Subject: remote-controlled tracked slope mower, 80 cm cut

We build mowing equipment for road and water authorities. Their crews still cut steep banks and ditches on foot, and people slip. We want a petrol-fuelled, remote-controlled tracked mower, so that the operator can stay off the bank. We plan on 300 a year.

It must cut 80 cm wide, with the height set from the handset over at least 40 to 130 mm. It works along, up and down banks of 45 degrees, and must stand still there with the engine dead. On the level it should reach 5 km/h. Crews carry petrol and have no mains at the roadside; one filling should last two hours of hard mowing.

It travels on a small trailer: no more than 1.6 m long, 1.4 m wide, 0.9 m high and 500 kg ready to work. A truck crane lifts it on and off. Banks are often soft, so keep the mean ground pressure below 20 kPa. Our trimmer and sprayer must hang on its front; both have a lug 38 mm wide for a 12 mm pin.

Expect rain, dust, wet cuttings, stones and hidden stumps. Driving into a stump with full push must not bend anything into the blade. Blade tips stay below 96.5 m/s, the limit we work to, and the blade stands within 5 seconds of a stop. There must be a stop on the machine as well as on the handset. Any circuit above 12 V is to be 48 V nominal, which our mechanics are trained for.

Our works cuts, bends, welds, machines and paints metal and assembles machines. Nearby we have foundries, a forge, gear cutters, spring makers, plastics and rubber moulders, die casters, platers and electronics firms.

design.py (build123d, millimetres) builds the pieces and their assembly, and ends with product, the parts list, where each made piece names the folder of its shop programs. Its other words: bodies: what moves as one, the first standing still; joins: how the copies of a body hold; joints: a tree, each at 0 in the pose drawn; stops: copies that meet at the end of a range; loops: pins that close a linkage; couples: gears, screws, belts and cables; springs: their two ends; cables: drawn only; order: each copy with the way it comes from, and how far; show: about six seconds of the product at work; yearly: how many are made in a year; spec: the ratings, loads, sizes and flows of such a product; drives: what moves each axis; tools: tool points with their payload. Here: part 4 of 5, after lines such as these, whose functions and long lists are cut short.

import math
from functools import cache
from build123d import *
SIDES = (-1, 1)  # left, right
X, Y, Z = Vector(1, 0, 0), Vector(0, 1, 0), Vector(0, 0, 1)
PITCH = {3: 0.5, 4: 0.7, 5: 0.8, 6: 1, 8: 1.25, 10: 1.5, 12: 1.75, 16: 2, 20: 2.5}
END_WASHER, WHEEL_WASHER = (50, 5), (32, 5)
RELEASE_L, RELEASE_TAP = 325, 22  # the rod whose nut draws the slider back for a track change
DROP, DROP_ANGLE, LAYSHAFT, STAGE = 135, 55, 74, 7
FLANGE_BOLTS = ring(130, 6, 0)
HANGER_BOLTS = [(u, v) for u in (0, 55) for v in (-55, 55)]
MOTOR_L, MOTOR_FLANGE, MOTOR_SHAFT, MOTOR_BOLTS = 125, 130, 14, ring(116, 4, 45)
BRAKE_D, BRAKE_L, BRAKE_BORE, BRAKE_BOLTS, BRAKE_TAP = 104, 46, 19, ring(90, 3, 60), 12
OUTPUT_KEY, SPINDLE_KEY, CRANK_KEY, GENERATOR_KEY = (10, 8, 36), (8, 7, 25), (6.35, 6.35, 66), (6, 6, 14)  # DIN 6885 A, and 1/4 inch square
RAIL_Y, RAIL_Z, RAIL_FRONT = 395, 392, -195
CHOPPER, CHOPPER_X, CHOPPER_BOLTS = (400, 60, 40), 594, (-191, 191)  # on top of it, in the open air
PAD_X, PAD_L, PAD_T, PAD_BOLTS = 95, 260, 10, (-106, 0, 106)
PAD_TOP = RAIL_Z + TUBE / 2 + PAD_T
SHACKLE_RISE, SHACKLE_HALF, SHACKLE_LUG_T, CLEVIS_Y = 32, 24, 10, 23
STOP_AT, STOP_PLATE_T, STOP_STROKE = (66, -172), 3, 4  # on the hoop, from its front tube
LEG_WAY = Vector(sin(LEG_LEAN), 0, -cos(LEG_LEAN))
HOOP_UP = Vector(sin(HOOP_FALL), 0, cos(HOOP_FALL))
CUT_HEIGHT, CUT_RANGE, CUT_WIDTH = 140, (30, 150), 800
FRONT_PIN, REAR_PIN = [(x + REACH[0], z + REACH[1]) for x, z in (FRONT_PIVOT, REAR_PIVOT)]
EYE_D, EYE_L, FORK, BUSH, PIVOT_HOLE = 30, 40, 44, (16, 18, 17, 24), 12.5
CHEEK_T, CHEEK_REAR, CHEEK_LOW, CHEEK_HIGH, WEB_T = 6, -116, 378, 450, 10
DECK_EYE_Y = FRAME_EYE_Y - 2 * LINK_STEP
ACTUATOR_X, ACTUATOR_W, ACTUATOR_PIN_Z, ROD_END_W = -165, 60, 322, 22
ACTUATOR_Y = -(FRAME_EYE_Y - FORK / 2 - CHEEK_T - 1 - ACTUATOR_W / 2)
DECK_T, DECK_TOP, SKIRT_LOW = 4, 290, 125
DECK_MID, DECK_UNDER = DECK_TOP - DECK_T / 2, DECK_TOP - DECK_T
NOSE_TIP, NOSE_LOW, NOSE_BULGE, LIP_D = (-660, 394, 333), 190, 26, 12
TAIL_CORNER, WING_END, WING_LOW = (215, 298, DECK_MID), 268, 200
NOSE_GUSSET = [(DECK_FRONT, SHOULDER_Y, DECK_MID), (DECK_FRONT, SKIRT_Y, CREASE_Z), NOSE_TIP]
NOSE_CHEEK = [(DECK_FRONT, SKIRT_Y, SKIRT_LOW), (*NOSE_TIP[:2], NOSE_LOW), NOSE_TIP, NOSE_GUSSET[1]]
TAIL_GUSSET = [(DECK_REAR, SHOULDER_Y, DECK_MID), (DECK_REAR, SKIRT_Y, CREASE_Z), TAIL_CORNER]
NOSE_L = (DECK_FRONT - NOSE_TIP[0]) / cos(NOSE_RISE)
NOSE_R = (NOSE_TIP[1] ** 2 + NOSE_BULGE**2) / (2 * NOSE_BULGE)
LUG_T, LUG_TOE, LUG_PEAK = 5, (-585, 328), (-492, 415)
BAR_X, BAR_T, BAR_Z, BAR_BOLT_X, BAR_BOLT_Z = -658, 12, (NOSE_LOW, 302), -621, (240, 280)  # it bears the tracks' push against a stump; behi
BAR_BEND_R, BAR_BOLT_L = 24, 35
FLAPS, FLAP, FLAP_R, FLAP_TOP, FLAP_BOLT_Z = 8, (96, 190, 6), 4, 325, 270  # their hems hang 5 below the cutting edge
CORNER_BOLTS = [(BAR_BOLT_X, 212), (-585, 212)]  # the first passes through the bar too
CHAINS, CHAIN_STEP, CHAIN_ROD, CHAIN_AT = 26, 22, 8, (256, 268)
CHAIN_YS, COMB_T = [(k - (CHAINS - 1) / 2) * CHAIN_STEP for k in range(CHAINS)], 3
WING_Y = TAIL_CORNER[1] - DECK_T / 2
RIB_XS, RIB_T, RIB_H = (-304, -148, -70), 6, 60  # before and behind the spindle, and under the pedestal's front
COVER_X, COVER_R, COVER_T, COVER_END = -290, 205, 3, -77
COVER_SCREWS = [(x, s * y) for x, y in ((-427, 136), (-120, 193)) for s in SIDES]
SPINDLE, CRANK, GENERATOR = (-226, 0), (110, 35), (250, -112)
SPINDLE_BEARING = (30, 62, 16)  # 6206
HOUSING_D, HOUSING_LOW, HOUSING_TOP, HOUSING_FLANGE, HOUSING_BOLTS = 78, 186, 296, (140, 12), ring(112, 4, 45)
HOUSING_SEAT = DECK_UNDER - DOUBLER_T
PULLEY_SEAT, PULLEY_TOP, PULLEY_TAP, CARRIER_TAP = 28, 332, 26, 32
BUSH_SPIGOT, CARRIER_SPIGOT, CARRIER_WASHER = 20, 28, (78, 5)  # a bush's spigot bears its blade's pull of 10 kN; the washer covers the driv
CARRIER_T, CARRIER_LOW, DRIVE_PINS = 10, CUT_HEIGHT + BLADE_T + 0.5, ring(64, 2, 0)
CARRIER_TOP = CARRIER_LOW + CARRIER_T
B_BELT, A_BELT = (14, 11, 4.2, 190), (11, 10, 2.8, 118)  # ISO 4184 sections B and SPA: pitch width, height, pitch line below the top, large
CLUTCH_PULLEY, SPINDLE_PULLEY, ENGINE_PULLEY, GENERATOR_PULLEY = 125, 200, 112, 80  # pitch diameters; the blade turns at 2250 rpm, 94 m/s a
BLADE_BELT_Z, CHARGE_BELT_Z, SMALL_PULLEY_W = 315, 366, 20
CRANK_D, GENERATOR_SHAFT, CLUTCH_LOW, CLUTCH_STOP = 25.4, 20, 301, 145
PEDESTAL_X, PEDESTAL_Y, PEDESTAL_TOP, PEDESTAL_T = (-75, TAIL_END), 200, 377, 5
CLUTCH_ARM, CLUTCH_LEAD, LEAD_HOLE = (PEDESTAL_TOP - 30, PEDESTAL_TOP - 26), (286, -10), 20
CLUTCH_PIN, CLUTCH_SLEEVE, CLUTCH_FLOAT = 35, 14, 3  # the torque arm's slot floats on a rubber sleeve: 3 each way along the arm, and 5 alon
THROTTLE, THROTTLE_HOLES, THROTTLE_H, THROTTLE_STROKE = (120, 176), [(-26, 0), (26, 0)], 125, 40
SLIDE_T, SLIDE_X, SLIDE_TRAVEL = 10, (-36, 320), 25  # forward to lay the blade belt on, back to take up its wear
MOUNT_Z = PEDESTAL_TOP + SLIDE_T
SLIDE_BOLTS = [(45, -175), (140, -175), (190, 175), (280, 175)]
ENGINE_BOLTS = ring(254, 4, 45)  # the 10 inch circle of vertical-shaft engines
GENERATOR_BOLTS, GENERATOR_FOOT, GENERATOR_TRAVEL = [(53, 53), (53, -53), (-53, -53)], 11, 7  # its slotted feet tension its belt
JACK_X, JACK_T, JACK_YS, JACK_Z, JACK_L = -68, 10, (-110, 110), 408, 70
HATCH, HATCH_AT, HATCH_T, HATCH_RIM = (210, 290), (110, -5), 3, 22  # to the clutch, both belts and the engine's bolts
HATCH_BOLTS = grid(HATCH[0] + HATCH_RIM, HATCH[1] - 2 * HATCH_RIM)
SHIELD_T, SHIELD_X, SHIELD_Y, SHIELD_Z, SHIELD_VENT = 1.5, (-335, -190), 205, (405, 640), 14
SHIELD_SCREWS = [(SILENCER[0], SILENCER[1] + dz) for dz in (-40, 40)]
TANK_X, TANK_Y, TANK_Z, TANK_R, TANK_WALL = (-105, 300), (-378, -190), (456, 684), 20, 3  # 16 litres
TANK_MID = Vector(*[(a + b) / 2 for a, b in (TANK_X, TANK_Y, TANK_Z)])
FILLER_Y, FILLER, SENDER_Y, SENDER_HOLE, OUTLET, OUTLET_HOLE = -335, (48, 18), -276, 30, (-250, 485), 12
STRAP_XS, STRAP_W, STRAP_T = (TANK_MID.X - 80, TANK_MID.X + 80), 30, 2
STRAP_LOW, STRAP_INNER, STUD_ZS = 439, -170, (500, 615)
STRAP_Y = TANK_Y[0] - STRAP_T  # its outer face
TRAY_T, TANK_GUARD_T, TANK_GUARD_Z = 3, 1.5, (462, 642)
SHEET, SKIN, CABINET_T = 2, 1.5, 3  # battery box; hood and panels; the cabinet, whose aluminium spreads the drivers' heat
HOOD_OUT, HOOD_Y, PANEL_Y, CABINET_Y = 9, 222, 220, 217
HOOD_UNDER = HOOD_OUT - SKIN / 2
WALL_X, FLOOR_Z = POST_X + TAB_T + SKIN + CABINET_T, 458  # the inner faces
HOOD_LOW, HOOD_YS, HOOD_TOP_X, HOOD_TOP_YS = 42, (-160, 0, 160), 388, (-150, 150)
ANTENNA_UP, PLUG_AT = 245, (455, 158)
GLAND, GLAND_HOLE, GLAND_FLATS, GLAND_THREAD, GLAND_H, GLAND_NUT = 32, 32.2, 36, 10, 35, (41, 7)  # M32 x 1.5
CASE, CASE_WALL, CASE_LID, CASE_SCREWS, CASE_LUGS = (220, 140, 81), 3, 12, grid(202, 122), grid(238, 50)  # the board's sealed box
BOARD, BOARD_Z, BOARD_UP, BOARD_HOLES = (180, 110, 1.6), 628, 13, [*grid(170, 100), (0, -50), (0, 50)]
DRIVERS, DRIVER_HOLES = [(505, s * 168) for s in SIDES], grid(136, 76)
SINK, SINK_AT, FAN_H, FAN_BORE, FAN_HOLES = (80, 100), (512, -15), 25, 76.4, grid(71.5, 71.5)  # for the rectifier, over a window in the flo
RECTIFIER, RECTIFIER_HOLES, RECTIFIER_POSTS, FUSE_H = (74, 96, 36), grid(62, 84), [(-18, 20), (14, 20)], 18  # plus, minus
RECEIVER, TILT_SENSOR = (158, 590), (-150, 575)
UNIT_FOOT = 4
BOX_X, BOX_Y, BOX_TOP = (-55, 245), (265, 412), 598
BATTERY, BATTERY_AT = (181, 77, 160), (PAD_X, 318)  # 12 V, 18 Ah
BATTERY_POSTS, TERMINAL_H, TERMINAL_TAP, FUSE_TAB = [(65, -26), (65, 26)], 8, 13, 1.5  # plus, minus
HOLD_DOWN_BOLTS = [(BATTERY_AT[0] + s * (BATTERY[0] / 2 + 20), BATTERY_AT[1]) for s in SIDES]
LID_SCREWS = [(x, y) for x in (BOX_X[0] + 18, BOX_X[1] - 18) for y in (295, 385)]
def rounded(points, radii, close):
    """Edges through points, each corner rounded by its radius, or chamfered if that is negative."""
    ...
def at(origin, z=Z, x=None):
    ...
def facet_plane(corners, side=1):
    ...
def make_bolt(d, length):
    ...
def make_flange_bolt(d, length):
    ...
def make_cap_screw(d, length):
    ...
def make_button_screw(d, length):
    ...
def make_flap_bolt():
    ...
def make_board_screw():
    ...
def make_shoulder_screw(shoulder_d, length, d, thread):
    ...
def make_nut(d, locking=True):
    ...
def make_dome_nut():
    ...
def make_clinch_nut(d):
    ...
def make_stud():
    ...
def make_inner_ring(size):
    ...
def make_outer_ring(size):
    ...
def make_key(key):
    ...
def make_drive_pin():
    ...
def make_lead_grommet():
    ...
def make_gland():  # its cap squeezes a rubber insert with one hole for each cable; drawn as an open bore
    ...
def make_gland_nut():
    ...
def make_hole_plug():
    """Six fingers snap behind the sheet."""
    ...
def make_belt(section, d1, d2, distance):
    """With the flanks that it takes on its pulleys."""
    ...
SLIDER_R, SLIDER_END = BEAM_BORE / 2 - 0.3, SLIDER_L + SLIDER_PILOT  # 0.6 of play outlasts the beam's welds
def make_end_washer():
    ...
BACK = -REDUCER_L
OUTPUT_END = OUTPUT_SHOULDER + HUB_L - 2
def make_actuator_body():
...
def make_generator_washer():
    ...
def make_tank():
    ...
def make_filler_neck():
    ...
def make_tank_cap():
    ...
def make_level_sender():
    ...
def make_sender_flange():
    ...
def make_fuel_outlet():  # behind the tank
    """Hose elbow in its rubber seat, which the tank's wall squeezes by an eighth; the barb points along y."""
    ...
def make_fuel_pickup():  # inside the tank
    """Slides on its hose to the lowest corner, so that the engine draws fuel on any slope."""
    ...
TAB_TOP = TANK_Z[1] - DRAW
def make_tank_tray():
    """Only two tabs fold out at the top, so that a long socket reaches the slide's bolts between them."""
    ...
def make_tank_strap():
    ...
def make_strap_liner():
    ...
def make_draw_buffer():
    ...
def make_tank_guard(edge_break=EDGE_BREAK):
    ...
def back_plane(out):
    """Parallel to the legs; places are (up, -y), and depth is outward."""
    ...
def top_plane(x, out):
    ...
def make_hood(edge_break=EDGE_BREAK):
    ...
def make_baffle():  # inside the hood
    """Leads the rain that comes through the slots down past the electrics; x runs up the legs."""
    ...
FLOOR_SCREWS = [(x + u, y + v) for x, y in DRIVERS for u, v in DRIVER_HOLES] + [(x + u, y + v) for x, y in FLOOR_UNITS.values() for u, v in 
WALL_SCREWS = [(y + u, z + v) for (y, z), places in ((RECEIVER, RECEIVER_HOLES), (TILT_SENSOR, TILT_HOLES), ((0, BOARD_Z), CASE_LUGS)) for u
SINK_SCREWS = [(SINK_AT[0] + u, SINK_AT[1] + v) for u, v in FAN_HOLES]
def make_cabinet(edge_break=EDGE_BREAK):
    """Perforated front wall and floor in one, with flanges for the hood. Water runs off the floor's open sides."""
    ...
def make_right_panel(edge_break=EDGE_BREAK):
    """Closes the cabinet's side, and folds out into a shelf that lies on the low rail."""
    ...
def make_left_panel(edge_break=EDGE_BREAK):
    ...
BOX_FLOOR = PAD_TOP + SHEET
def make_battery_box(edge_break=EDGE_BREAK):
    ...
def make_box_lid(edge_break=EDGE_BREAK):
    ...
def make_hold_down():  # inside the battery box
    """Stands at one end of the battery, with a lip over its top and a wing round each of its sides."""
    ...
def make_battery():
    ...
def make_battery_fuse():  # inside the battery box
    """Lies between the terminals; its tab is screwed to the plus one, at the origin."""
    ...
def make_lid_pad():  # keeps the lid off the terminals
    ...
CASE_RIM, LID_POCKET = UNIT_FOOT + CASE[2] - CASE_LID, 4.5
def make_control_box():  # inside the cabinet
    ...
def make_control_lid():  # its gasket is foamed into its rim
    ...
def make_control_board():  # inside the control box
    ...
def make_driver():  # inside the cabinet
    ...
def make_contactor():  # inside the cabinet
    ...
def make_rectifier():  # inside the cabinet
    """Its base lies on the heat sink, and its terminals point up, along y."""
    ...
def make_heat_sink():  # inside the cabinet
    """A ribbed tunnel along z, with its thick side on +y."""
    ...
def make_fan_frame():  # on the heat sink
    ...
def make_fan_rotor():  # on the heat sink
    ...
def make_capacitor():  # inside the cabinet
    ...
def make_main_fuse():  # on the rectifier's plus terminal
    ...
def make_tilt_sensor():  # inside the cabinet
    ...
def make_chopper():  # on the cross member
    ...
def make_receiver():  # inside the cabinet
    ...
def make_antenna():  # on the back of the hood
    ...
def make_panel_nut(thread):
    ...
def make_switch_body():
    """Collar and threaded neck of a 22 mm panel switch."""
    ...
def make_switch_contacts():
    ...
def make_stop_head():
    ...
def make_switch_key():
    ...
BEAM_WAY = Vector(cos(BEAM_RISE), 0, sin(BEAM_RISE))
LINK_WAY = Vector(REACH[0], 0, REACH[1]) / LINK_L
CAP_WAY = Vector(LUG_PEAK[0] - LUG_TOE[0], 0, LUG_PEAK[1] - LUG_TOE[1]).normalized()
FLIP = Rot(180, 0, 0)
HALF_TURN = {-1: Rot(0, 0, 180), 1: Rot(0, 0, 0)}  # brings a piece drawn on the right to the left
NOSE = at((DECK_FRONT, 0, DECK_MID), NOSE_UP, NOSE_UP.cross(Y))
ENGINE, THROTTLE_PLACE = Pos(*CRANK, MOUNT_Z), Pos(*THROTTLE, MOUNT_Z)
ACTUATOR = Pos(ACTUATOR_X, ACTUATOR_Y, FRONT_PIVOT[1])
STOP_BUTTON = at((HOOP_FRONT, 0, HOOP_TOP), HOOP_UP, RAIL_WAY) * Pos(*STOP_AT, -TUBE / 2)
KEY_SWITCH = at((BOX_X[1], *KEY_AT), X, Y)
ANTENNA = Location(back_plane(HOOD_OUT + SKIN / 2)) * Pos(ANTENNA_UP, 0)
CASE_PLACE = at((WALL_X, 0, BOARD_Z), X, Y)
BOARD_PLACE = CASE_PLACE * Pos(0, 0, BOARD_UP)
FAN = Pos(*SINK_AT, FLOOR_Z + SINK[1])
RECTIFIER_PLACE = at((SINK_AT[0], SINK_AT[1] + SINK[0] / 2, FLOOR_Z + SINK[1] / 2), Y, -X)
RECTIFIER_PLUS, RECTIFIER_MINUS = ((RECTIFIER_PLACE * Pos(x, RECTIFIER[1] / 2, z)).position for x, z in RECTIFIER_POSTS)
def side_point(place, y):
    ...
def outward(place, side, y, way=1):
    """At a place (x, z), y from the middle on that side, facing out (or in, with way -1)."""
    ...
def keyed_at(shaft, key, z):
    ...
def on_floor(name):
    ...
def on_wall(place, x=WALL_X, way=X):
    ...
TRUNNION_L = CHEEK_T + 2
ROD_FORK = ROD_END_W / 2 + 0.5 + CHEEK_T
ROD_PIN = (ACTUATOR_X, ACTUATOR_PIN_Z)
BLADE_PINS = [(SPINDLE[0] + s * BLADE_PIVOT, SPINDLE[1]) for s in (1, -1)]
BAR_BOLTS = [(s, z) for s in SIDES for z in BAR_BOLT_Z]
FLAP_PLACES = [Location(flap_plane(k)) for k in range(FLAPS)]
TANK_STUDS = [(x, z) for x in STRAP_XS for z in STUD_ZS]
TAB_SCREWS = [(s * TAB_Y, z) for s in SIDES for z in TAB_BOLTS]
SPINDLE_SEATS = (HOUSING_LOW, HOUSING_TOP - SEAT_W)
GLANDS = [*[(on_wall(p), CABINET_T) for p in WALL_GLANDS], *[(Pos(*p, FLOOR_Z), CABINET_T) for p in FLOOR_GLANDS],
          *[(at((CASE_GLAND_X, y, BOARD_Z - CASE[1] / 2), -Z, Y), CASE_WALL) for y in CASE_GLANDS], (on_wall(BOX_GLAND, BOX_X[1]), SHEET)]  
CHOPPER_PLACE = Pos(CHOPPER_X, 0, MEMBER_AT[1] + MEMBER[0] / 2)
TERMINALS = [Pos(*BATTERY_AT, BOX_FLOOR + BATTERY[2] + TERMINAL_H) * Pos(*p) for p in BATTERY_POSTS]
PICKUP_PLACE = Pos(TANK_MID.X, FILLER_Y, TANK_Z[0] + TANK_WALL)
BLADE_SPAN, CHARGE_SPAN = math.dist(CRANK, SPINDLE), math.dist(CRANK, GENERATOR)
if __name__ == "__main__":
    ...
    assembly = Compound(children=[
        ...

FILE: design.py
        ACTUATOR * make_actuator_body(),  # Actuator body-1
        ACTUATOR * make_actuator_rod(),  # Actuator rod-1
        *[ACTUATOR * at(Y * k * (ACTUATOR_W / 2 + TRUNNION_L), Y * k) * make_shoulder_screw(12, TRUNNION_L, 10, 12) for k in SIDES],  # Trunnion screw
        at(side_point(ROD_PIN, ACTUATOR_Y - ROD_FORK), -Y) * make_shoulder_screw(12, 2 * ROD_FORK, 10, 14),  # Rod pin-1
        at(side_point(ROD_PIN, ACTUATOR_Y + ROD_FORK), Y) * make_nut(10),  # Rod nut-1

        Pos(0, 0, 0) * make_deck_shell(),  # Deck shell-1
        NOSE * make_nose_plate(),  # Nose plate-1
        NOSE * Pos(NOSE_L + NOSE_BULGE - NOSE_R, 0) * make_nose_lip(),  # Nose lip-1
        *[Location(facet_plane(NOSE_GUSSET, s)) * make_nose_gusset() for s in SIDES],  # Nose gusset
        *[Location(facet_plane(NOSE_CHEEK, s)) * make_nose_cheek() for s in SIDES],  # Nose cheek
        *[Location(facet_plane(TAIL_GUSSET, s)) * make_tail_gusset() for s in SIDES],  # Tail gusset
        *[Pos(0, s * WING_Y, 0) * make_tail_wing() for s in SIDES],  # Tail wing
        *[Pos(0, s * (DECK_EYE_Y + k * (FORK + LUG_T) / 2), 0) * make_deck_lug() for s in SIDES for k in (1, -1)],  # Deck lug
        *[at(side_point(LUG_TOE, s * DECK_EYE_Y), CAP_WAY.cross(Y), CAP_WAY) * make_lug_cap() for s in SIDES],  # Lug cap
        *[Pos(side_point(ROD_PIN, ACTUATOR_Y + k * (ROD_FORK - CHEEK_T / 2))) * make_actuator_lug() for k in SIDES],  # Actuator lug
        *[Pos(side_point(REAR_PIN, s * (PEDESTAL_Y + FORK + CHEEK_T / 2))) * make_arm_lug() for s in SIDES],  # Arm lug
        *[Pos(x, 0, 0) * make_deck_rib() for x in RIB_XS],  # Deck rib
        Pos(*SPINDLE, HOUSING_SEAT) * make_spindle_doubler(),  # Spindle doubler-1
        Pos(CHAIN_AT[0] + CHAIN_ROD / 2 + 0.5, 0, 0) * make_chain_comb(),  # Chain comb-1
        *[Pos(*p, DECK_UNDER) * FLIP * make_clinch_nut(6) for p in COVER_SCREWS],  # Deck nut
        *[Pos(*HATCH_AT) * Pos(*p, DECK_TOP) * make_clinch_nut(6) for p in HATCH_BOLTS],  # Deck nut
        Pos(0, 0, 0) * make_pedestal(),  # Pedestal-1
        *[Pos(*p, PEDESTAL_TOP - PEDESTAL_T) * FLIP * make_weld_nut(8) for p in SLIDE_BOLTS],  # Slide nut
        Pos(PEDESTAL_X[1] - 4, 0, 0) * make_belt_guard(),  # Belt guard-1
        Pos(PEDESTAL_X[0] + 1 + HATCH_T, 0, 0) * make_belt_gate(),  # Belt gate-1
        *[outward(REAR_PIN, s, PEDESTAL_Y - PEDESTAL_T, -1) * make_weld_nut(12) for s in SIDES],  # Weld nut
        *[Pos(JACK_X, y, JACK_Z) * make_jack_lug() for y in JACK_YS],  # Jack lug
        *[at((SLIDE_X[0] - JACK_L, y, JACK_Z), -X) * make_bolt(8, JACK_L) for y in JACK_YS],  # Jack screw
        *[at((JACK_X - JACK_T / 2, y, JACK_Z), -X) * make_nut(8, False) for y in JACK_YS],  # Jack nut
        Pos(0, 0, 0) * make_flap_bar(),  # Flap bar-1
        *[at(on_cheek(BAR_BOLT_X, z, DECK_T / 2, s), cheek_out(s)) * make_button_screw(8, BAR_BOLT_L) for s, z in BAR_BOLTS],  # Bar bolt
        *[at(on_cheek(BAR_BOLT_X, z, -DECK_T / 2 - BAR_T, s), -cheek_out(s)) * make_nut(8) for s, z in BAR_BOLTS],  # Bar nut
        *[p * make_flap() for p in FLAP_PLACES],  # Flap
        *[p * Pos(0, 0, FLAP[2]) * make_flap_bolt() for p in FLAP_PLACES],  # Flap bolt
        *[p * Pos(0, 0, -BAR_T) * FLIP * make_nut(8) for p in FLAP_PLACES],  # Flap nut
        *[Location(facet_plane(CORNER_FLAP, s)) * make_corner_flap() for s in SIDES],  # Corner flap
        *[at(on_cheek(*p, DECK_T / 2 + FLAP[2], s), cheek_out(s)) * make_flap_bolt() for s in SIDES for p in CORNER_BOLTS],  # Flap bolt
        *[at(on_cheek(*p, -DECK_T / 2 - behind, s), -cheek_out(s)) * make_nut(8) for s in SIDES for p, behind in zip(CORNER_BOLTS, (BAR_T, 0))],  # Flap nut
        at(side_point(CHAIN_AT, 0), Y) * make_chain_rod(),  # Chain rod-1
        *[outward(CHAIN_AT, s, TAIL_CORNER[1]) * make_nut(8) for s in SIDES],  # Chain nut
        *[Pos(side_point(CHAIN_AT, y)) * make_chain() for y in CHAIN_YS],  # Chain
        Pos(*HATCH_AT, DECK_UNDER - HATCH_T) * make_hatch(),  # Hatch-1
        *[Pos(*HATCH_AT) * Pos(*p, DECK_UNDER - HATCH_T) * FLIP * make_flange_bolt(6, 12) for p in HATCH_BOLTS],  # Hatch bolt
        Pos(COVER_X, 0, DECK_TOP) * make_belt_cover(),  # Belt cover-1
        *[Pos(*p, DECK_TOP + COVER_T) * make_flange_bolt(6, 12) for p in COVER_SCREWS],  # Cover bolt

        Pos(*SPINDLE) * make_spindle_housing(),  # Spindle housing-1
        *[Pos(*SPINDLE) * Pos(*p, DECK_TOP) * make_bolt(10, 25) for p in HOUSING_BOLTS],  # Housing bolt
        *[Pos(*SPINDLE, z) * make_inner_ring(SPINDLE_BEARING) for z in SPINDLE_SEATS],  # Spindle bearing inner
        *[Pos(*SPINDLE, z) * make_outer_ring(SPINDLE_BEARING) for z in SPINDLE_SEATS],  # Spindle bearing outer
        Pos(*SPINDLE, HOUSING_LOW + SEAT_W) * make_spindle_spacer(),  # Spindle spacer-1
        Pos(*SPINDLE) * make_spindle(),  # Spindle-1
        Pos(*SPINDLE) * keyed_at(PULLEY_SEAT, SPINDLE_KEY, SPINDLE_KEY_Z) * make_key(SPINDLE_KEY),  # Spindle key-1
        Pos(*SPINDLE) * make_spindle_pulley(),  # Spindle pulley-1
        Pos(*SPINDLE, PULLEY_TOP) * make_end_washer(),  # End washer-3
        Pos(*SPINDLE, PULLEY_TOP + END_WASHER[1]) * make_bolt(12, 30),  # End bolt-3
        *[Pos(*SPINDLE) * Pos(*p, CARRIER_LOW + 2) * make_drive_pin() for p in DRIVE_PINS],  # Drive pin
        Pos(*SPINDLE, CARRIER_LOW) * make_carrier(),  # Carrier-1
        Pos(*SPINDLE, CARRIER_LOW - CARRIER_WASHER[1]) * make_carrier_washer(),  # Carrier washer-1
        Pos(*SPINDLE, CARRIER_LOW - CARRIER_WASHER[1]) * FLIP * make_bolt(16, 35),  # Carrier bolt-1
        *[Pos(*p, CUT_HEIGHT) * Rot(0, 0, 180 * k) * make_blade() for k, p in enumerate(BLADE_PINS)],  # Blade
        *[Pos(*p, CUT_HEIGHT) * make_blade_bush() for p in BLADE_PINS],  # Blade bush
        *[Pos(*p, CUT_HEIGHT - 4) * FLIP * make_bolt(12, 45) for p in BLADE_PINS],  # Blade bolt
        *[Pos(*p, CARRIER_TOP + END_WASHER[1]) * make_nut(12) for p in BLADE_PINS],  # Blade nut

        Pos(0, 0, 0) * make_engine_slide(),  # Engine slide-1
        Pos(*CLUTCH_LEAD, MOUNT_Z) * make_lead_grommet(),  # Lead grommet-1
        *[Pos(*p, MOUNT_Z) * make_flange_bolt(8, 25) for p in SLIDE_BOLTS],  # Slide bolt
        THROTTLE_PLACE * make_throttle_case(),  # Throttle case-1
        THROTTLE_PLACE * make_throttle_rod(),  # Throttle rod-1
        *[THROTTLE_PLACE * Pos(*p, UNIT_FOOT) * make_cap_screw(4, 12) for p in THROTTLE_HOLES],  # Throttle screw
        ENGINE * make_engine_block(),  # Engine block-1
        ENGINE * make_crankshaft(),  # Crankshaft-1
        ENGINE * make_engine_shroud(),  # Engine shroud-1
        ENGINE * Pos(0, 0, SHROUD_TOP + 4) * make_fan_guard(),  # Fan guard-1
        ENGINE * Pos(*DIPSTICK, 226) * make_dipstick(),  # Dipstick-1
        ENGINE * make_silencer(),  # Silencer-1
        ENGINE * make_silencer_guard(),  # Silencer guard-1
        *[ENGINE * Pos(*p, -SLIDE_T) * FLIP * make_bolt(10, 25) for p in ENGINE_BOLTS],  # Engine bolt
        Pos(0, 0, 0) * make_shield(),  # Shield-1
        *[outward(p, s, SHIELD_Y) * make_button_screw(6, 12) for s in SIDES for p in SHIELD_SCREWS],  # Shield screw
        ENGINE * keyed_at(CRANK_D, CRANK_KEY, CRANK_KEY_Z) * make_key(CRANK_KEY),  # Crank key-1
        Pos(*CRANK) * make_engine_pulley(),  # Engine pulley-1
        Pos(*CRANK) * make_clutch_rotor(),  # Clutch rotor-1
        Pos(*CRANK) * make_clutch_field(),  # Clutch field-1
        Pos(CRANK[0] + CLUTCH_STOP, CRANK[1], PEDESTAL_TOP - CLUTCH_PIN) * make_clutch_buffer(),  # Clutch buffer-1
        Pos(CRANK[0] + CLUTCH_STOP, CRANK[1], PEDESTAL_TOP - CLUTCH_PIN) * FLIP * make_shoulder_screw(10, CLUTCH_PIN, 8, 13),  # Clutch stop-1
        Pos(*CRANK, CLUTCH_LOW - END_WASHER[1]) * make_end_washer(),  # End washer-4
        *[Pos(*p, CARRIER_TOP) * make_end_washer() for p in BLADE_PINS],  # End washer
        Pos(*CRANK, CLUTCH_LOW - END_WASHER[1]) * FLIP * make_bolt(11.11, 38),  # Crank bolt-1
        Pos(*GENERATOR, MOUNT_Z) * make_generator_stator(),  # Generator stator-1
        Pos(*GENERATOR, MOUNT_Z) * make_generator_rotor(),  # Generator rotor-1
        *[Pos(*GENERATOR) * Pos(*p, MOUNT_Z + GENERATOR_FOOT) * make_flange_bolt(8, 20) for p in GENERATOR_BOLTS],  # Generator bolt
        Pos(*GENERATOR) * keyed_at(GENERATOR_SHAFT, GENERATOR_KEY, CHARGE_BELT_Z) * make_key(GENERATOR_KEY),  # Generator key-1
        Pos(*GENERATOR) * make_generator_pulley(),  # Generator pulley-1
        Pos(*GENERATOR, SMALL_PULLEY_Z[0] - 3) * make_generator_washer(),  # Generator washer-1
        Pos(*GENERATOR, SMALL_PULLEY_Z[0] - 3) * FLIP * make_bolt(6, 16),  # Generator end bolt-1
        at((*CRANK, BLADE_BELT_Z), Z, Vector(SPINDLE) - Vector(CRANK)) * make_belt(B_BELT, CLUTCH_PULLEY, SPINDLE_PULLEY, BLADE_SPAN),  # Blade belt-1
        at((*CRANK, CHARGE_BELT_Z), Z, Vector(GENERATOR) - Vector(CRANK)) * make_belt(A_BELT, ENGINE_PULLEY, GENERATOR_PULLEY, CHARGE_SPAN),  # Generator belt-1

        Pos(TANK_MID) * make_tank(),  # Tank-1
        Pos(TANK_MID.X, FILLER_Y, TANK_Z[1]) * make_filler_neck(),  # Filler neck-1
        Pos(TANK_MID.X, FILLER_Y, TANK_Z[1] + FILLER[1]) * make_tank_cap(),  # Tank cap-1
        Pos(TANK_MID.X, SENDER_Y, TANK_Z[1]) * make_level_sender(),  # Level sender-1
        Pos(TANK_MID.X, SENDER_Y, TANK_Z[1]) * make_sender_flange(),  # Sender flange-1
        at((TANK_X[1], *OUTLET), X, Y) * make_fuel_outlet(),  # Fuel outlet-1
        PICKUP_PLACE * make_fuel_pickup(),  # Fuel pickup-1
        Pos(0, 0, 0) * make_tank_tray(),  # Tank tray-1
        *[Pos(PAD_X + x, -RAIL_Y, PAD_TOP + TRAY_T) * make_flange_bolt(8, 12) for x in PAD_BOLTS],  # Tray bolt
        *[Pos(x, 0, 0) * make_tank_strap() for x in STRAP_XS],  # Tank strap
        *[Pos(x, 0, 0) * make_strap_liner() for x in STRAP_XS],  # Strap liner
        *[at((x, STRAP_Y, STRAP_LOW), -Y) * make_bolt(6, 16) for x in STRAP_XS],  # Strap bolt
        *[Pos(x, STRAP_INNER, TANK_Z[1] + STRAP_T) * make_flange_bolt(6, 25) for x in STRAP_XS],  # Draw bolt
        *[Pos(x, STRAP_INNER, TAB_TOP) * make_draw_buffer() for x in STRAP_XS],  # Draw buffer
        *[at((x, TANK_Y[0] + TRAY_T, STRAP_LOW), Y) * make_nut(6) for x in STRAP_XS],  # Strap nut
        *[Pos(x, STRAP_INNER, TAB_TOP - TRAY_T) * FLIP * make_clinch_nut(6) for x in STRAP_XS],  # Draw nut
        *[outward(p, -1, -TANK_Y[0]) * make_stud() for p in TANK_STUDS],  # Strap stud
        Pos(TANK_MID.X, 0, 0) * make_tank_guard(),  # Tank guard-1
        *[outward(p, -1, TANK_GUARD_T - STRAP_Y) * make_dome_nut() for p in TANK_STUDS],  # Dome nut

        Pos(0, 0, 0) * make_left_panel(),  # Left panel-1
        Pos(0, 0, 0) * make_right_panel(),  # Right panel-1
        Pos(0, 0, 0) * make_cabinet(),  # Cabinet-1
        *[on_wall(p) * make_button_screw(6, 12) for p in TAB_SCREWS],  # Cabinet screw
        *[Pos(*p, FLOOR_Z - CABINET_T) * FLIP * make_clinch_nut(4) for p in FLOOR_SCREWS],  # Clinch nut M4
        *[on_wall(p, WALL_X - CABINET_T, -X) * make_clinch_nut(4) for p in WALL_SCREWS],  # Clinch nut M4
        *[Pos(*p, FLOOR_Z + UNIT_FOOT) * make_cap_screw(4, 10) for p in FLOOR_SCREWS],  # Unit screw
        *[on_wall(p, WALL_X + UNIT_FOOT) * make_cap_screw(4, 10) for p in WALL_SCREWS],  # Unit screw
        *[Location(top_plane(HOOD_TOP_X, HOOD_OUT)) * Pos(0, y, -SKIN / 2 - CABINET_T) * FLIP * make_clinch_nut(5) for y in HOOD_TOP_YS],  # Clinch nut M5
        *[Pos(*p, PAD_TOP) * FLIP * make_clinch_nut(5) for p in HOLD_DOWN_BOLTS],  # Clinch nut M5
        *[Pos(*p, BOX_TOP - SHEET) * FLIP * make_clinch_nut(5) for p in LID_SCREWS],  # Clinch nut M5
        *[p * make_gland() for p, _ in GLANDS],  # Gland
        *[p * Pos(0, 0, -wall) * FLIP * make_gland_nut() for p, wall in GLANDS],  # Gland nut
        *[Pos(*p, FLOOR_Z) * make_driver() for p in DRIVERS],  # Motor driver
        on_floor("Contactor") * make_contactor(),  # Contactor-1
        on_floor("Capacitor") * make_capacitor(),  # Capacitor-1
        Pos(*SINK_AT, FLOOR_Z) * make_heat_sink(),  # Heat sink-1
        *[Pos(*p, FLOOR_Z - CABINET_T) * FLIP * make_cap_screw(4, 12) for p in SINK_SCREWS],  # Sink screw
        FAN * make_fan_frame(),  # Fan frame-1
        FAN * make_fan_rotor(),  # Fan rotor-1
        *[FAN * Pos(*p, FAN_H) * make_cap_screw(4, 35) for p in FAN_HOLES],  # Fan screw
        RECTIFIER_PLACE * make_rectifier(),  # Rectifier-1
        *[RECTIFIER_PLACE * Pos(*p, UNIT_FOOT) * make_cap_screw(4, 10) for p in RECTIFIER_HOLES],  # Rectifier screw
        Pos(RECTIFIER_PLUS) * make_main_fuse(),  # Main fuse-1
        Pos(RECTIFIER_PLUS + Z * FUSE_H) * make_cap_screw(6, 30),  # Fuse screw-1
        CHOPPER_PLACE * make_chopper(),  # Chopper-1
        *[CHOPPER_PLACE * Pos(0, y, UNIT_FOOT) * make_cap_screw(5, 10) for y in CHOPPER_BOLTS],  # Chopper screw
        on_wall(RECEIVER) * make_receiver(),  # Receiver-1
        on_wall(TILT_SENSOR) * make_tilt_sensor(),  # Tilt sensor-1
        CASE_PLACE * make_control_box(),  # Control box-1
        BOARD_PLACE * make_control_board(),  # Control board-1
        *[BOARD_PLACE * Pos(*p, BOARD[2]) * make_board_screw() for p in BOARD_HOLES],  # Board screw
        CASE_PLACE * Pos(0, 0, CASE_RIM) * make_control_lid(),  # Control lid-1
        *[CASE_PLACE * Pos(*p, CASE_RIM + CASE_LID - LID_POCKET) * make_cap_screw(4, 16) for p in CASE_SCREWS],  # Control lid screw
        Pos(0, 0, 0) * make_hood(),  # Hood-1
        Location(back_plane(HOOD_UNDER)) * make_baffle(),  # Baffle-1
        *[Location(back_plane(HOOD_OUT + SKIN / 2)) * Pos(HOOD_LOW, y) * make_button_screw(6, 12) for y in HOOD_YS],  # Hood screw

        *[Location(top_plane(HOOD_TOP_X, HOOD_OUT)) * Pos(0, y, SKIN / 2) * make_button_screw(5, 10) for y in HOOD_TOP_YS],  # Hood top screw
        Location(top_plane(PLUG_AT[0], HOOD_OUT)) * Pos(0, PLUG_AT[1], SKIN / 2) * make_hole_plug(),  # Hole plug-1
        ANTENNA * make_antenna(),  # Antenna-1
        ANTENNA * Pos(0, 0, -SKIN) * FLIP * make_panel_nut(12),  # Antenna nut-1
        STOP_BUTTON * make_switch_body(),  # Stop button body-1
        STOP_BUTTON * make_stop_head(),  # Stop button head-1
        STOP_BUTTON * Pos(0, 0, -STOP_PLATE_T) * FLIP * make_panel_nut(22),  # Stop button nut-1
        STOP_BUTTON * make_switch_contacts(),  # Stop button contacts-1

        Pos(0, 0, 0) * make_battery_box(),  # Battery box-1
        *[Pos(PAD_X + x, RAIL_Y, BOX_FLOOR) * make_flange_bolt(8, 10) for x in PAD_BOLTS],  # Box bolt
        Pos(*BATTERY_AT, BOX_FLOOR) * make_battery(),  # Battery-1
        TERMINALS[0] * make_battery_fuse(),  # Battery fuse-1
        *[p * Pos(0, 0, z) * make_button_screw(5, 10) for p, z in zip(TERMINALS, (FUSE_TAB, 0))],  # Terminal screw
        *[Pos(*BATTERY_AT, BOX_FLOOR) * HALF_TURN[s] * make_hold_down() for s in SIDES],  # Hold-down
        *[Pos(*p, BOX_FLOOR + SHEET) * make_button_screw(5, 10) for p in HOLD_DOWN_BOLTS],  # Hold-down screw
        KEY_SWITCH * make_switch_body(),  # Key switch body-1
        KEY_SWITCH * make_switch_key(),  # Key switch key-1
        KEY_SWITCH * Pos(0, 0, -SHEET) * FLIP * make_panel_nut(22),  # Key switch nut-1
        KEY_SWITCH * make_switch_contacts(),  # Key switch contacts-1
        Pos(0, 0, 0) * make_box_lid(),  # Box lid-1
        Pos(TERMINALS[0].position.X, BATTERY_AT[1], BOX_TOP) * make_lid_pad(),  # Lid pad-1
        *[Pos(*p, BOX_TOP + SHEET) * make_button_screw(5, 10) for p in LID_SCREWS],  # Lid screw
    ])


# ---------------------------------------------------------------- the product
BLUE, WHITE, ZINC, BRIGHT = "#1646b4 paint", "#f1f1ec paint", "zinc steel", "stainless steel"
S235, S355, C45, INOX, FREE_CUTTING = "mild steel S235", "structural steel S355", "steel C45", "stainless steel 304", "free-cutting steel 11SMnPb30"


def made(material, finish, *names, **more):
    return {name: {"folder": name.lower().replace(" ", "_").replace("-", "_"), "material": material, "finish": finish, **more} for name in names}


def standard(size, *names):
    return {name: {"bought": size} for name in names}


def unit(sold_as, name, material, finish, grams, threads=(), **more):
    return {name: {"bought": sold_as, "material": material, "finish": finish, "grams": grams, **({"threads": list(threads)} if threads else {}), **more}}


def thread(d, start, end, male=False, pitch=None):
    return {"male": male, "d": d, "pitch": pitch or PITCH[d], "from": list(start), "to": list(end)}


def tapped(d, places, start, end):
    return [thread(d, (*p, start), (*p, end)) for p in places]


def flange_bolts(d, length, *names):
    sold_as = f"hex flange bolt M{d} x {length}, class 8.8, zinc plated, DIN 6921"
    return {k: v for name in names for k, v in unit(sold_as, name, "steel, class 8.8", ZINC, round(0.0062 * d * d * (length + 2.8 * d), 1), [thread(d, (0, 0, 0), (0, 0, -length), True)]).items()}


def shoulder_screws(name, shoulder_d, length, d, threaded, grams):
    return unit(f"socket shoulder screw {shoulder_d} x {length:g}, thread M{d}, class 12.9", name, "steel, class 12.9", "blackened steel", grams, [thread(d, (0, 0, -length), (0, 0, -length - threaded), True)])


def key_piece(name, key):
    return unit(f"parallel key DIN6885 A {key[0]} x {key[1]} x {key[2]}, steel C45", name, C45, "steel", round(0.0075 * math.prod(key), 1))


def panel_switch(sold_as, name):
    return {**unit(sold_as, f"{name} body", "PA6", "black plastic", 14, [thread(22, (0, 0, -13), (0, 0, -0.5), True, 1.5)]),
            **unit(sold_as, f"{name} nut", "PA6", "grey plastic", 4, [thread(22, (0, 0, 0), (0, 0, 5), pitch=1.5)]),
            **unit(sold_as, f"{name} contacts", "PA6", "grey plastic", 28)}


def copies(name, *numbers):
    """With one number n: copies 1 to n. With a range or a list: those."""
    return [f"{name}-{k}" for k in (range(1, numbers[0] + 1) if isinstance(numbers[0], int) else numbers[0])]


def of_side(name, side, each=1):
    return copies(name, range(1 + each * (side > 0), 1 + each * (1 + (side > 0))))


def put(names, way=None, travel=40, **more):
    step = {"put": [names] if isinstance(names, str) else names, **more}
    return step if way is None else {**step, "from": list(way), "travel": travel}


def along(names, *moves):
    return put(names, path=[list(m) for m in moves])


def group(name, steps):
    return {"group": name, "steps": steps}


def copies_in(steps):
    return [c for step in steps for c in (copies_in(step["steps"]) if "group" in step else step["put"]) if c[0] != "@"]


def joined(how, first, *others):
    return [[other, first, how] for other in others]


def paired(how, firsts, seconds):
    return [[a, b, how] for a, b in zip(firsts, seconds)]


def hinge(name, on, place, axis, **more):
    return {"name": name, "type": "hinge", "on": on, "moves": name, "at": list(place), "axis": list(axis), **more}


def cable(d, *legs, finish="black rubber"):
    """Each leg is a body and the corners of the way along it; between two legs the cable hangs free."""
    through = []
    for body, *corners in legs:
        edges = [edge for edge in rounded(corners, [3.3 * d] * len(corners), False) if edge.length > 2]
        through += [[body, list(edge @ end), list(edge % end)] for edge, end in [*[(edge, 0) for edge in edges], (edges[-1], 1)]]
    return {"d": d, "finish": finish, "through": through}


HAND = {-1: "left", 1: "right"}
NUMBER = {-1: 1, 1: 2}
REDUCER = "helical reducer 49:1, two stages, 135 drop, 400 N m, oil bath, shaft 35"
MOTOR = "brushless motor 48 V 2.7 kW 5200 rpm, 5 N m continuous, 6.4 N m at 80 A, with Hall sensors and thermistor, IP66"
BRAKE = "spring-applied brake 8 N m, 12 V 25 W, bore 19, 104 x 46, enclosed IP66, with a latching hand release"
PETROL_ENGINE = "petrol engine (combustion motor) Kawasaki FS481V, 603 cc V-twin, 10.8 kW, vertical shaft 25.4, electric start, with silencer and its heat guard"
CLUTCH = "electromagnetic blade clutch and brake 12 V 50 W, 110 N m, bore 25.4, pulley B 125"
ALTERNATOR = "permanent-magnet generator, three-phase, 4 kW at 5000 rpm, for a 48 V bus, with three fuses 80 A in its terminal box"
LIFT = "electric linear actuator 12 V, 4000 N, 8 mm/s, stroke 130, trunnion mount, self-locking, with end switches and potentiometer"
SERVO = "electric linear servo actuator for a Bowden cable, 12 V 1 A, 50 N, 30 mm/s, stroke 40, PWM input, IP67"
STOP = "emergency stop switch, mushroom 40 for a 22 mm hole, twist release, 2 NC 16 A, IP65"
KEY = "key switch, off and on, 12 V 30 A, for a 22 mm hole, IP65"
CABLE_GLAND = "cable gland M32 x 1.5 with a multi-hole insert and locknut, nylon, IP68"
SENDER = "fuel level sender, float and reed switch, snap-in with flange and seal, for a 30 mm hole"
ENCLOSURE = "polycarbonate enclosure 220 x 140 x 81, IP66, with gasket, mounting lugs, threaded inserts and three M32 knock-outs"
COOLING_FAN = "axial fan 80 x 80 x 25, 12 V, 64 m3/h, brushless motor, IP68"
SHACKLE = "long D shackle 10 mm, screw pin, zinc plated"
BEARING_6205, BEARING_6206 = "ball bearing 6205-2RS, 25 x 52 x 15", "ball bearing 6206-2RS, 30 x 62 x 16"

pieces = {
    **made(S235, BLUE, "Hoop", "Left rail", "Right rail", "Post", "Cross tube", "Cross member", "Rail flange", "Rail pad", "Pivot cheek",
           "Tank bearer", "Shackle lug", "Clevis cheek", "Stop plate", "Post tab", "Hood tab", "Tie loop", "Hood", "Baffle"),
    **made(S355, BLUE, "Arch", "Front guard", "Rear guard", "Hanger", "Left web", "Right web",
           "Beam tube", "Beam collar", "Beam plug", "Beam plate", "Roller hanger", "Grease cup", "Link rod", "Link eye", "Torsion tube", "Rear arm"),
    **made(S235, WHITE, "Motor guard", "Side plate", "Deck shell", "Nose plate", "Nose lip", "Nose gusset", "Nose cheek", "Tail gusset", "Tail wing", "Deck lug", "Lug cap",
           "Actuator lug", "Arm lug", "Deck rib", "Spindle doubler", "Chain comb", "Pedestal", "Belt guard", "Belt gate", "Jack lug", "Hatch", "Tank tray", "Left panel", "Right panel"),
    **made(S355, WHITE, "Flap bar"),
    **made(S235, "#d5d8da paint", "Battery box", "Box lid"),
    **made(S235, ZINC, "Engine slide", "Hold-down"),
    **made("wear steel 450 HB", ZINC, "End washer", "Carrier washer", "Wheel washer"),
    **made(S235, ZINC, "Chain rod", threads=[thread(8, (0, 0, s * CHAIN_ROD_L / 2), (0, 0, s * (CHAIN_ROD_L / 2 - CHAIN_THREAD)), True) for s in SIDES]),
    **made(S355, "black paint", "Carrier"),
    **made(S355, ZINC, "Spindle housing"),
    **made("wear steel 450 HB", "#a9aaa4 paint", "Sprocket"),
    **made(C45, ZINC, "Sprocket hub", "Axle", "Pivot shaft", "Engine pulley", "Generator pulley"),
    **made(C45, ZINC, "Slider", threads=tapped(12, [(0, 0)], SLIDER_END, SLIDER_END - RELEASE_TAP)),
    **made(FREE_CUTTING, ZINC, "Wheel spacer", "Pivot sleeve"),
    **made(S355, "steel", "Spindle spacer"),
    **made("alloy steel 42CrMo4", "blackened steel", "Spindle", "Blade", "Blade bush"),
    **made("spring steel", "blackened steel", "Tension spring"),
    **made("cast iron", "#ece9df paint", "Idler"),
    **made("PA6", "#e6e9f2 plastic", "Roller"),
    **made("aluminium 6061-T6", "aluminium", "Spindle pulley"),
    **made(INOX, BRIGHT, "Shield", "Tank strap", "Tank guard"),
    **made("aluminium 5052-H32", "aluminium", "Cabinet"),
    **made("rubber NR", "black rubber", "Flap", "Corner flap"),
    **made("ASA", "#1c52cc plastic", "Belt cover"),
    **made("HDPE", "#e4e2c8 plastic", "Tank"),
    **made("FR4", "green plastic", "Control board"),
    **made(C45, ZINC, "Eccentric bush"),

    **unit("rubber track 180 x 60 x 41, with steel cords and inserts", "Track", "rubber", "#1b1c1f rubber", 19000),
    **unit(REDUCER, "Reducer case", "aluminium A356", "black paint", 7500, tapped(10, FLANGE_BOLTS, 0, -14) + tapped(10, HANGER_BOLTS, BACK, BACK + 16)
           + tapped(6, [(DROP + x, y) for x, y in MOTOR_BOLTS], BACK, BACK + 14)),
    **unit(REDUCER, "Reducer output", "case-hardening steel 16MnCr5", "steel", 5450, tapped(12, [(0, 0)], OUTPUT_END, OUTPUT_END - 28)),
    **unit(REDUCER, "Reducer layshaft", "case-hardening steel 16MnCr5", "steel", 1900),
    **unit(REDUCER, "Reducer input", "case-hardening steel 16MnCr5", "steel", 190),
    **unit(MOTOR, "Motor stator", "aluminium, iron and copper", "black paint", 4200, tapped(5, BRAKE_BOLTS, -MOTOR_L, BRAKE_TAP - MOTOR_L)),
    **unit(MOTOR, "Motor rotor", "steel and magnets", "steel", 2100),
    **unit(BRAKE, "Brake body", S235, ZINC, 1650),
    **unit(BRAKE, "Brake disc", "steel hub, aluminium disc with linings", "black linings", 144),
    **unit(PETROL_ENGINE, "Engine block", "aluminium A380", "#55575a paint", 24500, tapped(10, ENGINE_BOLTS, 0, 20)),
    **unit(PETROL_ENGINE, "Crankshaft", "steel and cast iron", "steel", 10000, [thread(11.11, (0, 0, CRANK_END), (0, 0, CRANK_END + 35), pitch=1.27)]),
    **unit(PETROL_ENGINE, "Engine shroud", "PP", "#26272b plastic", 2200),
    **unit(PETROL_ENGINE, "Fan guard", "PP", "#1d1e21 plastic", 280),
    **unit(PETROL_ENGINE, "Dipstick", "PA6", "#f0c040 plastic", 40),
    **unit(PETROL_ENGINE, "Silencer", "aluminised steel", "#4a4a4c paint", 4000,
           [thread(6, (x - CRANK[0], s * (SHIELD_Y - SHIELD_T) - CRANK[1], z - MOUNT_Z), (x - CRANK[0], s * (SHIELD_Y - SHIELD_T - 14) - CRANK[1], z - MOUNT_Z)) for s in SIDES for x, z in SHIELD_SCREWS]),
    **unit(PETROL_ENGINE, "Silencer guard", "aluminised steel", "aluminium", 820),
    **unit(CLUTCH, "Clutch rotor", "steel", ZINC, 2900),
    **unit(CLUTCH, "Clutch field", "steel and copper", "black paint", 1600),
    **unit("rubber sleeve 10 x 14 x 35", "Clutch buffer", "rubber NBR", "black rubber", 3.2),
    **unit(ALTERNATOR, "Generator stator", "aluminium, iron and copper", "#14286e paint", 5500),
    **unit(ALTERNATOR, "Generator rotor", "steel and magnets", "steel", 4500, tapped(6, [(0, 0)], GENERATOR_END, GENERATOR_END + 18)),
    **unit(LIFT, "Actuator body", "aluminium and steel", "black paint", 2900, [thread(10, (0, s * ACTUATOR_W / 2, 0), (0, s * 16, 0)) for s in SIDES]),
    **unit(LIFT, "Actuator rod", INOX, BRIGHT, 600),
    **unit(SERVO, "Throttle case", "PA6-GF30", "black plastic", 190),
    **unit(SERVO, "Throttle rod", INOX, BRIGHT, 22),
    **unit("cogged V-belt BX with aramid cords, 17 x 11, inside length 1150", "Blade belt", "rubber", "black rubber", 222),
    **unit("cogged V-belt XPA, 12.7 x 10, pitch length 707", "Generator belt", "rubber", "black rubber", 78),
    **unit("rubber bellows 50 x 58 x 50", "Bellows", "rubber NBR", "black rubber", 45),
    **unit("worm-drive hose clamp 50-70 x 9, DIN 3017", "Hose clamp", INOX, BRIGHT, 22),
    **unit(BEARING_6205, "Wheel bearing inner", "bearing steel 100Cr6", "steel", 45),
    **unit(BEARING_6205, "Wheel bearing outer", "bearing steel 100Cr6", "steel", 85),
    **unit(BEARING_6206, "Spindle bearing inner", "bearing steel 100Cr6", "steel", 70),
    **unit(BEARING_6206, "Spindle bearing outer", "bearing steel 100Cr6", "steel", 130),
    **unit("flanged plain bush 16 x 18 x 17, flange 24, plastic", "Bush", "filled pa6 with solid lubricant", "dark grey plastic", 1.6),
    **unit("straight grease nipple M6 x 1, zinc plated", "Grease nipple", ZINC, ZINC, 3.1, [thread(6, (0, 0, 0), (0, 0, -5.5), True)]),
    **unit(SHACKLE, "Shackle bow", "steel", ZINC, 110, [thread(10, (-14, 0, 0), (-SHACKLE_HALF, 0, 0))]),
    **unit(SHACKLE, "Shackle pin", "steel", ZINC, 40, [thread(10, (-12, 0, 0), (-SHACKLE_HALF - 2, 0, 0), True)]),
    **unit("link chain DIN763 4 x 26, 5 links, zinc-plated", "Chain", "steel", ZINC, 38),
    **unit("hexagon weld nut M12, DIN 929", "Weld nut", S235, WHITE, 14, tapped(12, [(0, 0)], 0, 10)),
    **unit("hexagon weld nut M8, DIN 929", "Slide nut", S235, WHITE, 5.5, tapped(8, [(0, 0)], 0, 6.5)),
    **unit("ribbed end plug for round tube 34 x 2.5", "Tube plug", "TPE", "black rubber", 6),
    **unit("snap-in blanking plug for a 16 mm hole", "Hole plug", "PA6", "black plastic", 1),
    **unit(CABLE_GLAND, "Gland", "PA6", "black plastic", 32, [thread(GLAND, (0, 0, 0), (0, 0, -GLAND_THREAD), True, 1.5)]),
    **unit(CABLE_GLAND, "Gland nut", "PA6", "black plastic", 5, [thread(GLAND, (0, 0, 0), (0, 0, GLAND_NUT[1]), pitch=1.5)]),
    **unit("rubber grommet for a 20 mm hole, 20 x 14, 10 mm panel", "Lead grommet", "rubber EPDM", "black rubber", 3),
    **unit("spin-weld filler neck, thread 48 x 3", "Filler neck", "HDPE", "#e4e2c8 plastic", 18, [thread(FILLER[0], (0, 0, FILLER[1]), (0, 0, 2.5), True, 3)]),
    **unit("fuel cap with seal, vented through a float and roll-over valve, thread 48 x 3", "Tank cap", "PA6", "black plastic", 45, [thread(FILLER[0], (0, 0, -15), (0, 0, 0), pitch=3)]),  # on a bank it lies under the fuel
    **unit(SENDER, "Level sender", "acetal (POM)", "black plastic", 60),
    **unit(SENDER, "Sender flange", INOX, BRIGHT, 27),
    **unit("self-adhesive rubber strip 34 x 2, 385 long", "Strap liner", "rubber NBR", "black rubber", 32),
    **unit("rubber spacer 6.6 x 20 x 15, 70 Shore A", "Draw buffer", "rubber NBR", "black rubber", 4.2),
    **unit("fuel hose elbow 7 in an NBR seat, for a 12 mm hole", "Fuel outlet", "rubber NBR", "black rubber", 8),
    **unit("weighted fuel pickup with a mesh filter, 30 x 14", "Fuel pickup", "brass", "brass", 55),
    **unit("AGM starter battery 12 V 18 Ah, M5 terminals", "Battery", "lead and ABS", "black plastic", 5700, tapped(5, BATTERY_POSTS, BATTERY[2] + TERMINAL_H, BATTERY[2] + TERMINAL_H - TERMINAL_TAP)),
    **unit("battery terminal fuse 30 A in its holder", "Battery fuse", "PA6", "red plastic", 18),
    **unit("self-adhesive rubber pad 50 x 90 x 2", "Lid pad", "rubber EPDM", "black rubber", 11),
    **unit("brushless motor driver 48 V 80 A, CAN, Hall and thermistor inputs, potted, IP65, with terminal boots", "Motor driver", "aluminium", "aluminium", 900),
    **unit("sealed DC contactor 48 V 150 A, coil 12 V 6 W, IP67, with terminal boots", "Contactor", "PA6", "black plastic", 300),
    **unit("active three-phase rectifier (MOSFET generator controller) 48 V 150 A, regulated, four-quadrant, CAN, fan output, potted, IP65, with terminal boots", "Rectifier", "aluminium", "black paint", 450,
           [thread(6, (RECTIFIER_POSTS[0][0], RECTIFIER[1] / 2, RECTIFIER_POSTS[0][1]), (RECTIFIER_POSTS[0][0], RECTIFIER[1] / 2 - 14, RECTIFIER_POSTS[0][1]))]),
    **unit("tunnel heat sink 80 x 80 x 100, 0.33 K/W with its fan, tapped M4", "Heat sink", "aluminium 6061-T6", "aluminium", 810,
           tapped(4, FAN_HOLES, 0, 12) + tapped(4, FAN_HOLES, SINK[1], SINK[1] - 12) + [thread(4, (x, SINK[0] / 2, SINK[1] / 2 + z), (x, SINK[0] / 2 - 8, SINK[1] / 2 + z)) for x, z in RECTIFIER_HOLES]),
    **unit(COOLING_FAN, "Fan frame", "PBT-GF30", "black plastic", 60),
    **unit(COOLING_FAN, "Fan rotor", "PBT-GF30", "dark grey plastic", 30),
    **unit("electrolytic capacitor 22000 uF 100 V, with foot clamp and terminal boots", "Capacitor", "aluminium", "#20407a plastic", 380),
    **unit("terminal fuse 100 A 58 V, IP66, with its boot", "Main fuse", "PA6", "black plastic", 30),
    **unit("brake chopper 56 V with resistor 1.2 ohm, 1 kW, 2.6 kW for 30 s, and thermal cut-out, potted, IP65", "Chopper", "aluminium", "aluminium", 1700),
    **unit("radio receiver 2.4 GHz, 12 V 3 W, CAN, with a two-channel PL e stop relay, IP67", "Receiver", "PA6", "#e8c020 plastic", 350),
    **unit("two-axis tilt sensor, 12 V, CAN, IP67", "Tilt sensor", "PA6", "black plastic", 50),
    **unit(ENCLOSURE, "Control box", "PC", "grey plastic", 400, tapped(3, BOARD_HOLES, BOARD_UP, BOARD_UP - 6) + tapped(4, CASE_SCREWS, CASE_RIM, CASE_RIM - 10)),
    **unit(ENCLOSURE, "Control lid", "PC", "grey plastic", 140),
    **unit("low-profile antenna 2.4 GHz, M12 panel mount", "Antenna", "TPE", "black plastic", 25, [thread(12, (0, 0, 0), (0, 0, -12), True, 1)]),
    **unit("panel nut M12 x 1", "Antenna nut", "brass", "nickel", 6, [thread(12, (0, 0, 0), (0, 0, 5), pitch=1)]),
    **panel_switch(STOP, "Stop button"), **unit(STOP, "Stop button head", "PA6", "#e0281e plastic", 14),
    **panel_switch(KEY, "Key switch"), **unit(KEY, "Key switch key", "brass", "nickel", 12),
    **unit("hexagon bolt 7/16-20 UNF x 1 1/2, grade 8", "Crank bolt", "steel", ZINC, 40, [thread(11.11, (0, 0, 0), (0, 0, -38), True, 1.27)]),
    **unit("clamping washer M10, 28 x 4, hardened steel, DIN 6340", "Shaft washer", "steel, hardened", ZINC, 16.6),
    **unit("shim ring 12 x 18 x 0.5, steel, DIN 988", "Pivot shim", "steel strip, cold rolled", "steel", 0.56),
    **unit("large washer 6.6 x 28 x 3", "Generator washer", "steel", ZINC, 13),
    **key_piece("Sprocket key", OUTPUT_KEY), **key_piece("Spindle key", SPINDLE_KEY), **key_piece("Generator key", GENERATOR_KEY),
    **unit("square key 1/4 inch x 66, steel C45", "Crank key", C45, "steel", 20),
    **shoulder_screws("Trunnion screw", 12, TRUNNION_L, 10, 12, 30), **shoulder_screws("Rod pin", 12, 2 * ROD_FORK, 10, 14, 56), **shoulder_screws("Clutch stop", 10, CLUTCH_PIN, 8, 13, 36),
    **flange_bolts(6, 10, "Motor guard bolt"), **flange_bolts(6, 12, "Hatch bolt", "Cover bolt"), **flange_bolts(6, 25, "Draw bolt"), **flange_bolts(8, 10, "Box bolt"), **flange_bolts(8, 12, "Tray bolt"),
    **flange_bolts(8, 20, "Generator bolt"), **flange_bolts(8, 25, "Slide bolt"),
    **unit(f"button head screw with collar M8 x {BAR_BOLT_L}, class 10.9, zinc plated, ISO 7380-2", "Flap bolt", "steel, class 10.9", ZINC, 16.3, [thread(8, (0, 0, 0), (0, 0, -BAR_BOLT_L), True)]),
    **standard("ISO4017 M6x16", "Strap bolt", "Generator end bolt"), **standard(f"ISO7380 M8x{BAR_BOLT_L}", "Bar bolt"), **standard(f"ISO4017 M8x{JACK_L}", "Jack screw"),
    **standard("ISO4017 M10x20", "Beam bolt", "Rail bolt"), **standard(f"ROD M12x{RELEASE_L}", "Release rod"),
    **standard("ISO4017 M10x25", "Reducer bolt", "Sprocket bolt", "Engine bolt", "Housing bolt"), **standard("ISO4017 M10x30", "Hanger bolt"), **standard("ISO4017 M10x40", "Shaft bolt"),
    **standard("ISO4017 M10x75", "Guide bolt"), **standard("ISO4017 M12x30", "End bolt"),
    **standard("ISO4017 M12x45", "Blade bolt"), **standard("ISO4017 M12x65", "Arm bolt"), **standard("ISO4017 M12x75", "Link bolt"), **standard("ISO4017 M16x35", "Carrier bolt"),
    **standard("ISO4762 M4x10", "Unit screw", "Rectifier screw"), **standard("ISO4762 M4x12", "Sink screw", "Throttle screw"), **standard("ISO4762 M4x16", "Control lid screw"),
    **standard("ISO4762 M4x35", "Fan screw"), **standard("ISO4762 M6x30", "Fuse screw"),
    **standard("ISO4762 M5x10", "Chopper screw"), **standard("ISO4762 M5x55", "Brake screw"), **standard("ISO4762 M6x20", "Motor screw"), **standard("ISO7045 M3x6", "Board screw"),
    **standard("ISO7380 M5x10", "Hood top screw", "Hold-down screw", "Lid screw", "Terminal screw"), **standard("ISO7380 M6x12", "Shield screw", "Cabinet screw", "Hood screw"),
    **standard("ISO7040 M6", "Strap nut"), **standard("ISO7040 M8", "Bar nut", "Flap nut", "Chain nut"), **standard("ISO7040 M10", "Guide nut", "Rod nut"),
    **standard("ISO7040 M12", "Link nut", "Blade nut", "Release nut"), **standard("ISO7040 M16", "Wheel nut"), **standard("ISO4032 M8", "Jack nut"), **standard("DIN1587 M6", "Dome nut"),
    **standard("ISO7089 M10", "Rail washer"), **standard("ISO7089 M12", "Link washer"), **standard("ISO2338 10x20", "Drive pin"),
    **standard("CLINCH M4", "Clinch nut M4"), **standard("CLINCH M5", "Clinch nut M5"), **standard("CLINCH M6", "Deck nut", "Draw nut"),
    **standard("STUD M6x10", "Strap stud"),
}

# ---- Order of assembly
cage_steps = [
    put("Hoop-1"), put("Arch-1", HOOP_UP), put("Cross tube-1", LEG_WAY, 170), put(copies("Post", 2), -Z),
    put(["Front guard-1", "Rear guard-1"], -Y), put("Front guard-2", Y), put(["Left rail-1", "Right rail-1"], LEG_WAY, 170),
    along("Hanger-1", (0, -20, 0), (0, 0, -200)), put("Cross member-1", -Z, 100), along("Hanger-2", (0, 20, 0), (0, 0, -200)),
    *[put(f"Tie loop-{NUMBER[s] + 2}", Y * s) for s in SIDES], put(copies("Rail flange", 2), -Z), put(copies("Rail pad", 2), Z), put(["Left web-1", "Right web-1"], -Z, 90),
    put(copies("Pivot cheek", [1, 3]), -X, 120), put(copies("Pivot cheek", [2, 4]), -X, 120), put("Pivot cheek-5", -X, 120), put("Tank bearer-1", Y, 60),
    put(copies("Shackle lug", 2), HOOP_UP), put(copies("Clevis cheek", 2), -X), put("Stop plate-1", -HOOP_UP), put(copies("Post tab", 2), X), put("Hood tab-1", -LEG_WAY),
    put(copies("Tube plug", 2), -X, 20), put(copies("Tube plug", [3, 4]), LEG_WAY, 20), put(copies("Tube plug", [5, 6]), -Z, 20),
]


def drive_steps(s):
    k, out = NUMBER[s], Y * s
    return [
        group(f"{HAND[s]} drive", [
            put([f"Reducer {part}-{k}" for part in ("case", "output", "layshaft", "input")]), put([f"Motor stator-{k}", f"Motor rotor-{k}"], -out), put(of_side("Motor screw", s, 4), -out, 130),
            put([f"Brake body-{k}", f"Brake disc-{k}"], -out, 50), put(of_side("Brake screw", s, 3), -out, 70)]),
        along(f"@{HAND[s]} drive", out * 420), put(of_side("Hanger bolt", s, 4), -out, 35)]


def wheel_steps(n, way):
    """Wheel n: the idlers are 1 to 4, the rollers 5 to 8."""
    first, second = ([f"Wheel bearing {part}-{2 * n - k}" for part in ("inner", "outer")] for k in (1, 0))
    return [group(f"wheel {n}", [put(WHEEL_NAMES[n - 1]), put(first, -way, 30), put(f"Wheel spacer-{n}", way), put(second, way)]),
            put(f"@wheel {n}", way, 70), put(f"Wheel washer-{n}", way), put(f"Wheel nut-{n}", way)]


def beam_steps(s):
    k, out = NUMBER[s], Y * s
    return [
        group(f"{HAND[s]} beam", [
            put(f"Beam tube-{k}"), put(f"Beam collar-{k}", -BEAM_WAY), put(f"Beam plug-{k}", BEAM_WAY), put(f"Beam plate-{k}", -out), put(f"Roller hanger-{k}", out),
            put(f"Grease cup-{k}", out), put(f"Tie loop-{k}", out), put(f"Grease nipple-{k}", out), put(f"Tension spring-{k}", -BEAM_WAY, 470),
            group(f"{HAND[s]} bellows", [put(f"Bellows-{k}"), put(f"Hose clamp-{k}", BEAM_WAY, 15)]), put(f"@{HAND[s]} bellows", -BEAM_WAY),
            group(f"{HAND[s]} slider", [put(f"Slider-{k}"), put(f"Release rod-{k}", BEAM_WAY)]), put(f"@{HAND[s]} slider", -BEAM_WAY, 510), put(f"Release nut-{k}", BEAM_WAY, 20),  # a press squeezes the spring until the nut is on
            put(f"Guide bolt-{k}", out, 85), put(f"Guide nut-{k}", -out), put([f"Axle-{k}", f"Axle-{k + 2}"], out, 150),
            along(f"Side plate-{k}", out * 2, Z * 80), put(of_side("Beam bolt", s, 4), out, 60),
            *[step for n in (2 * k - 1, 2 * k, 2 * k + 3, 2 * k + 4) for step in wheel_steps(n, out if n % 2 else -out)]]),
        put(f"@{HAND[s]} beam", out, 150), put(of_side("Reducer bolt", s, 6), out), put(of_side("Rail washer", s, 4), out), put(of_side("Rail bolt", s, 4), out),
        put(f"Sprocket key-{k}", X, 10), put(f"Sprocket hub-{k}", out, 60), put(f"Sprocket-{k}", out), put(of_side("Sprocket bolt", s, 4), out), put(f"End washer-{k}", out), put(f"End bolt-{k}", out),
        put(f"Track-{k}", in_place="wound")]  # endless: levered over the wheels while the release nut holds the slider back


def bush_steps(eyes):
    return [put([f"Bush-{2 * n - 1}" for n in eyes], -Y, 20), put([f"Bush-{2 * n}" for n in eyes], Y, 20), put(copies("Pivot sleeve", eyes), Y, 50)]


def link_steps(s):
    k, out = NUMBER[s], Y * s
    eyes = [2 * k - 1, 2 * k]
    return [group(f"{HAND[s]} link", [put(f"Link rod-{k}"), put(f"Link eye-{eyes[0]}", -LINK_WAY), put(f"Link eye-{eyes[1]}", LINK_WAY), *bush_steps(eyes)]),
            along(f"@{HAND[s]} link", X * 14, Z * 90), along(of_side("Pivot shim", s, 4), X * 14, Z * 60),
            *[step for n, head in zip(eyes, (out, -out)) for step in (put(f"Link bolt-{n}", head, 85), put(f"Link washer-{n}", -head, 24), put(f"Link nut-{n}", -head, 22))]]


WHEEL_NAMES = copies("Idler", 4) + copies("Roller", 4)
FLOOR_NUTS, ALL_NUTS = len(FLOOR_SCREWS), len(FLOOR_SCREWS) + len(WALL_SCREWS)
arm_steps = [
    group("rear arms", [
        put("Torsion tube-1"), put(["Rear arm-1"], -Y, 50), put(["Rear arm-2"], Y, 50), put(copies("Link eye", [5, 7]), -Y, 50), put(copies("Link eye", [6, 8]), Y, 50),
        *bush_steps([5, 6]), put("Bush-13", -Y, 20), put("Pivot shaft-1", Y, 530), put("Bush-14", Y, 20)]),
    put("@rear arms", -Z, 400), put(copies("Shaft washer", 2), Z, 50),
    *[put(f"{name}-{NUMBER[s]}", Y * s) for name in ("Eccentric bush", "Shaft bolt") for s in SIDES]]
ENGINE_PARTS = ["Engine block-1", "Crankshaft-1", "Engine shroud-1", "Fan guard-1", "Dipstick-1", "Silencer-1", "Silencer guard-1"]
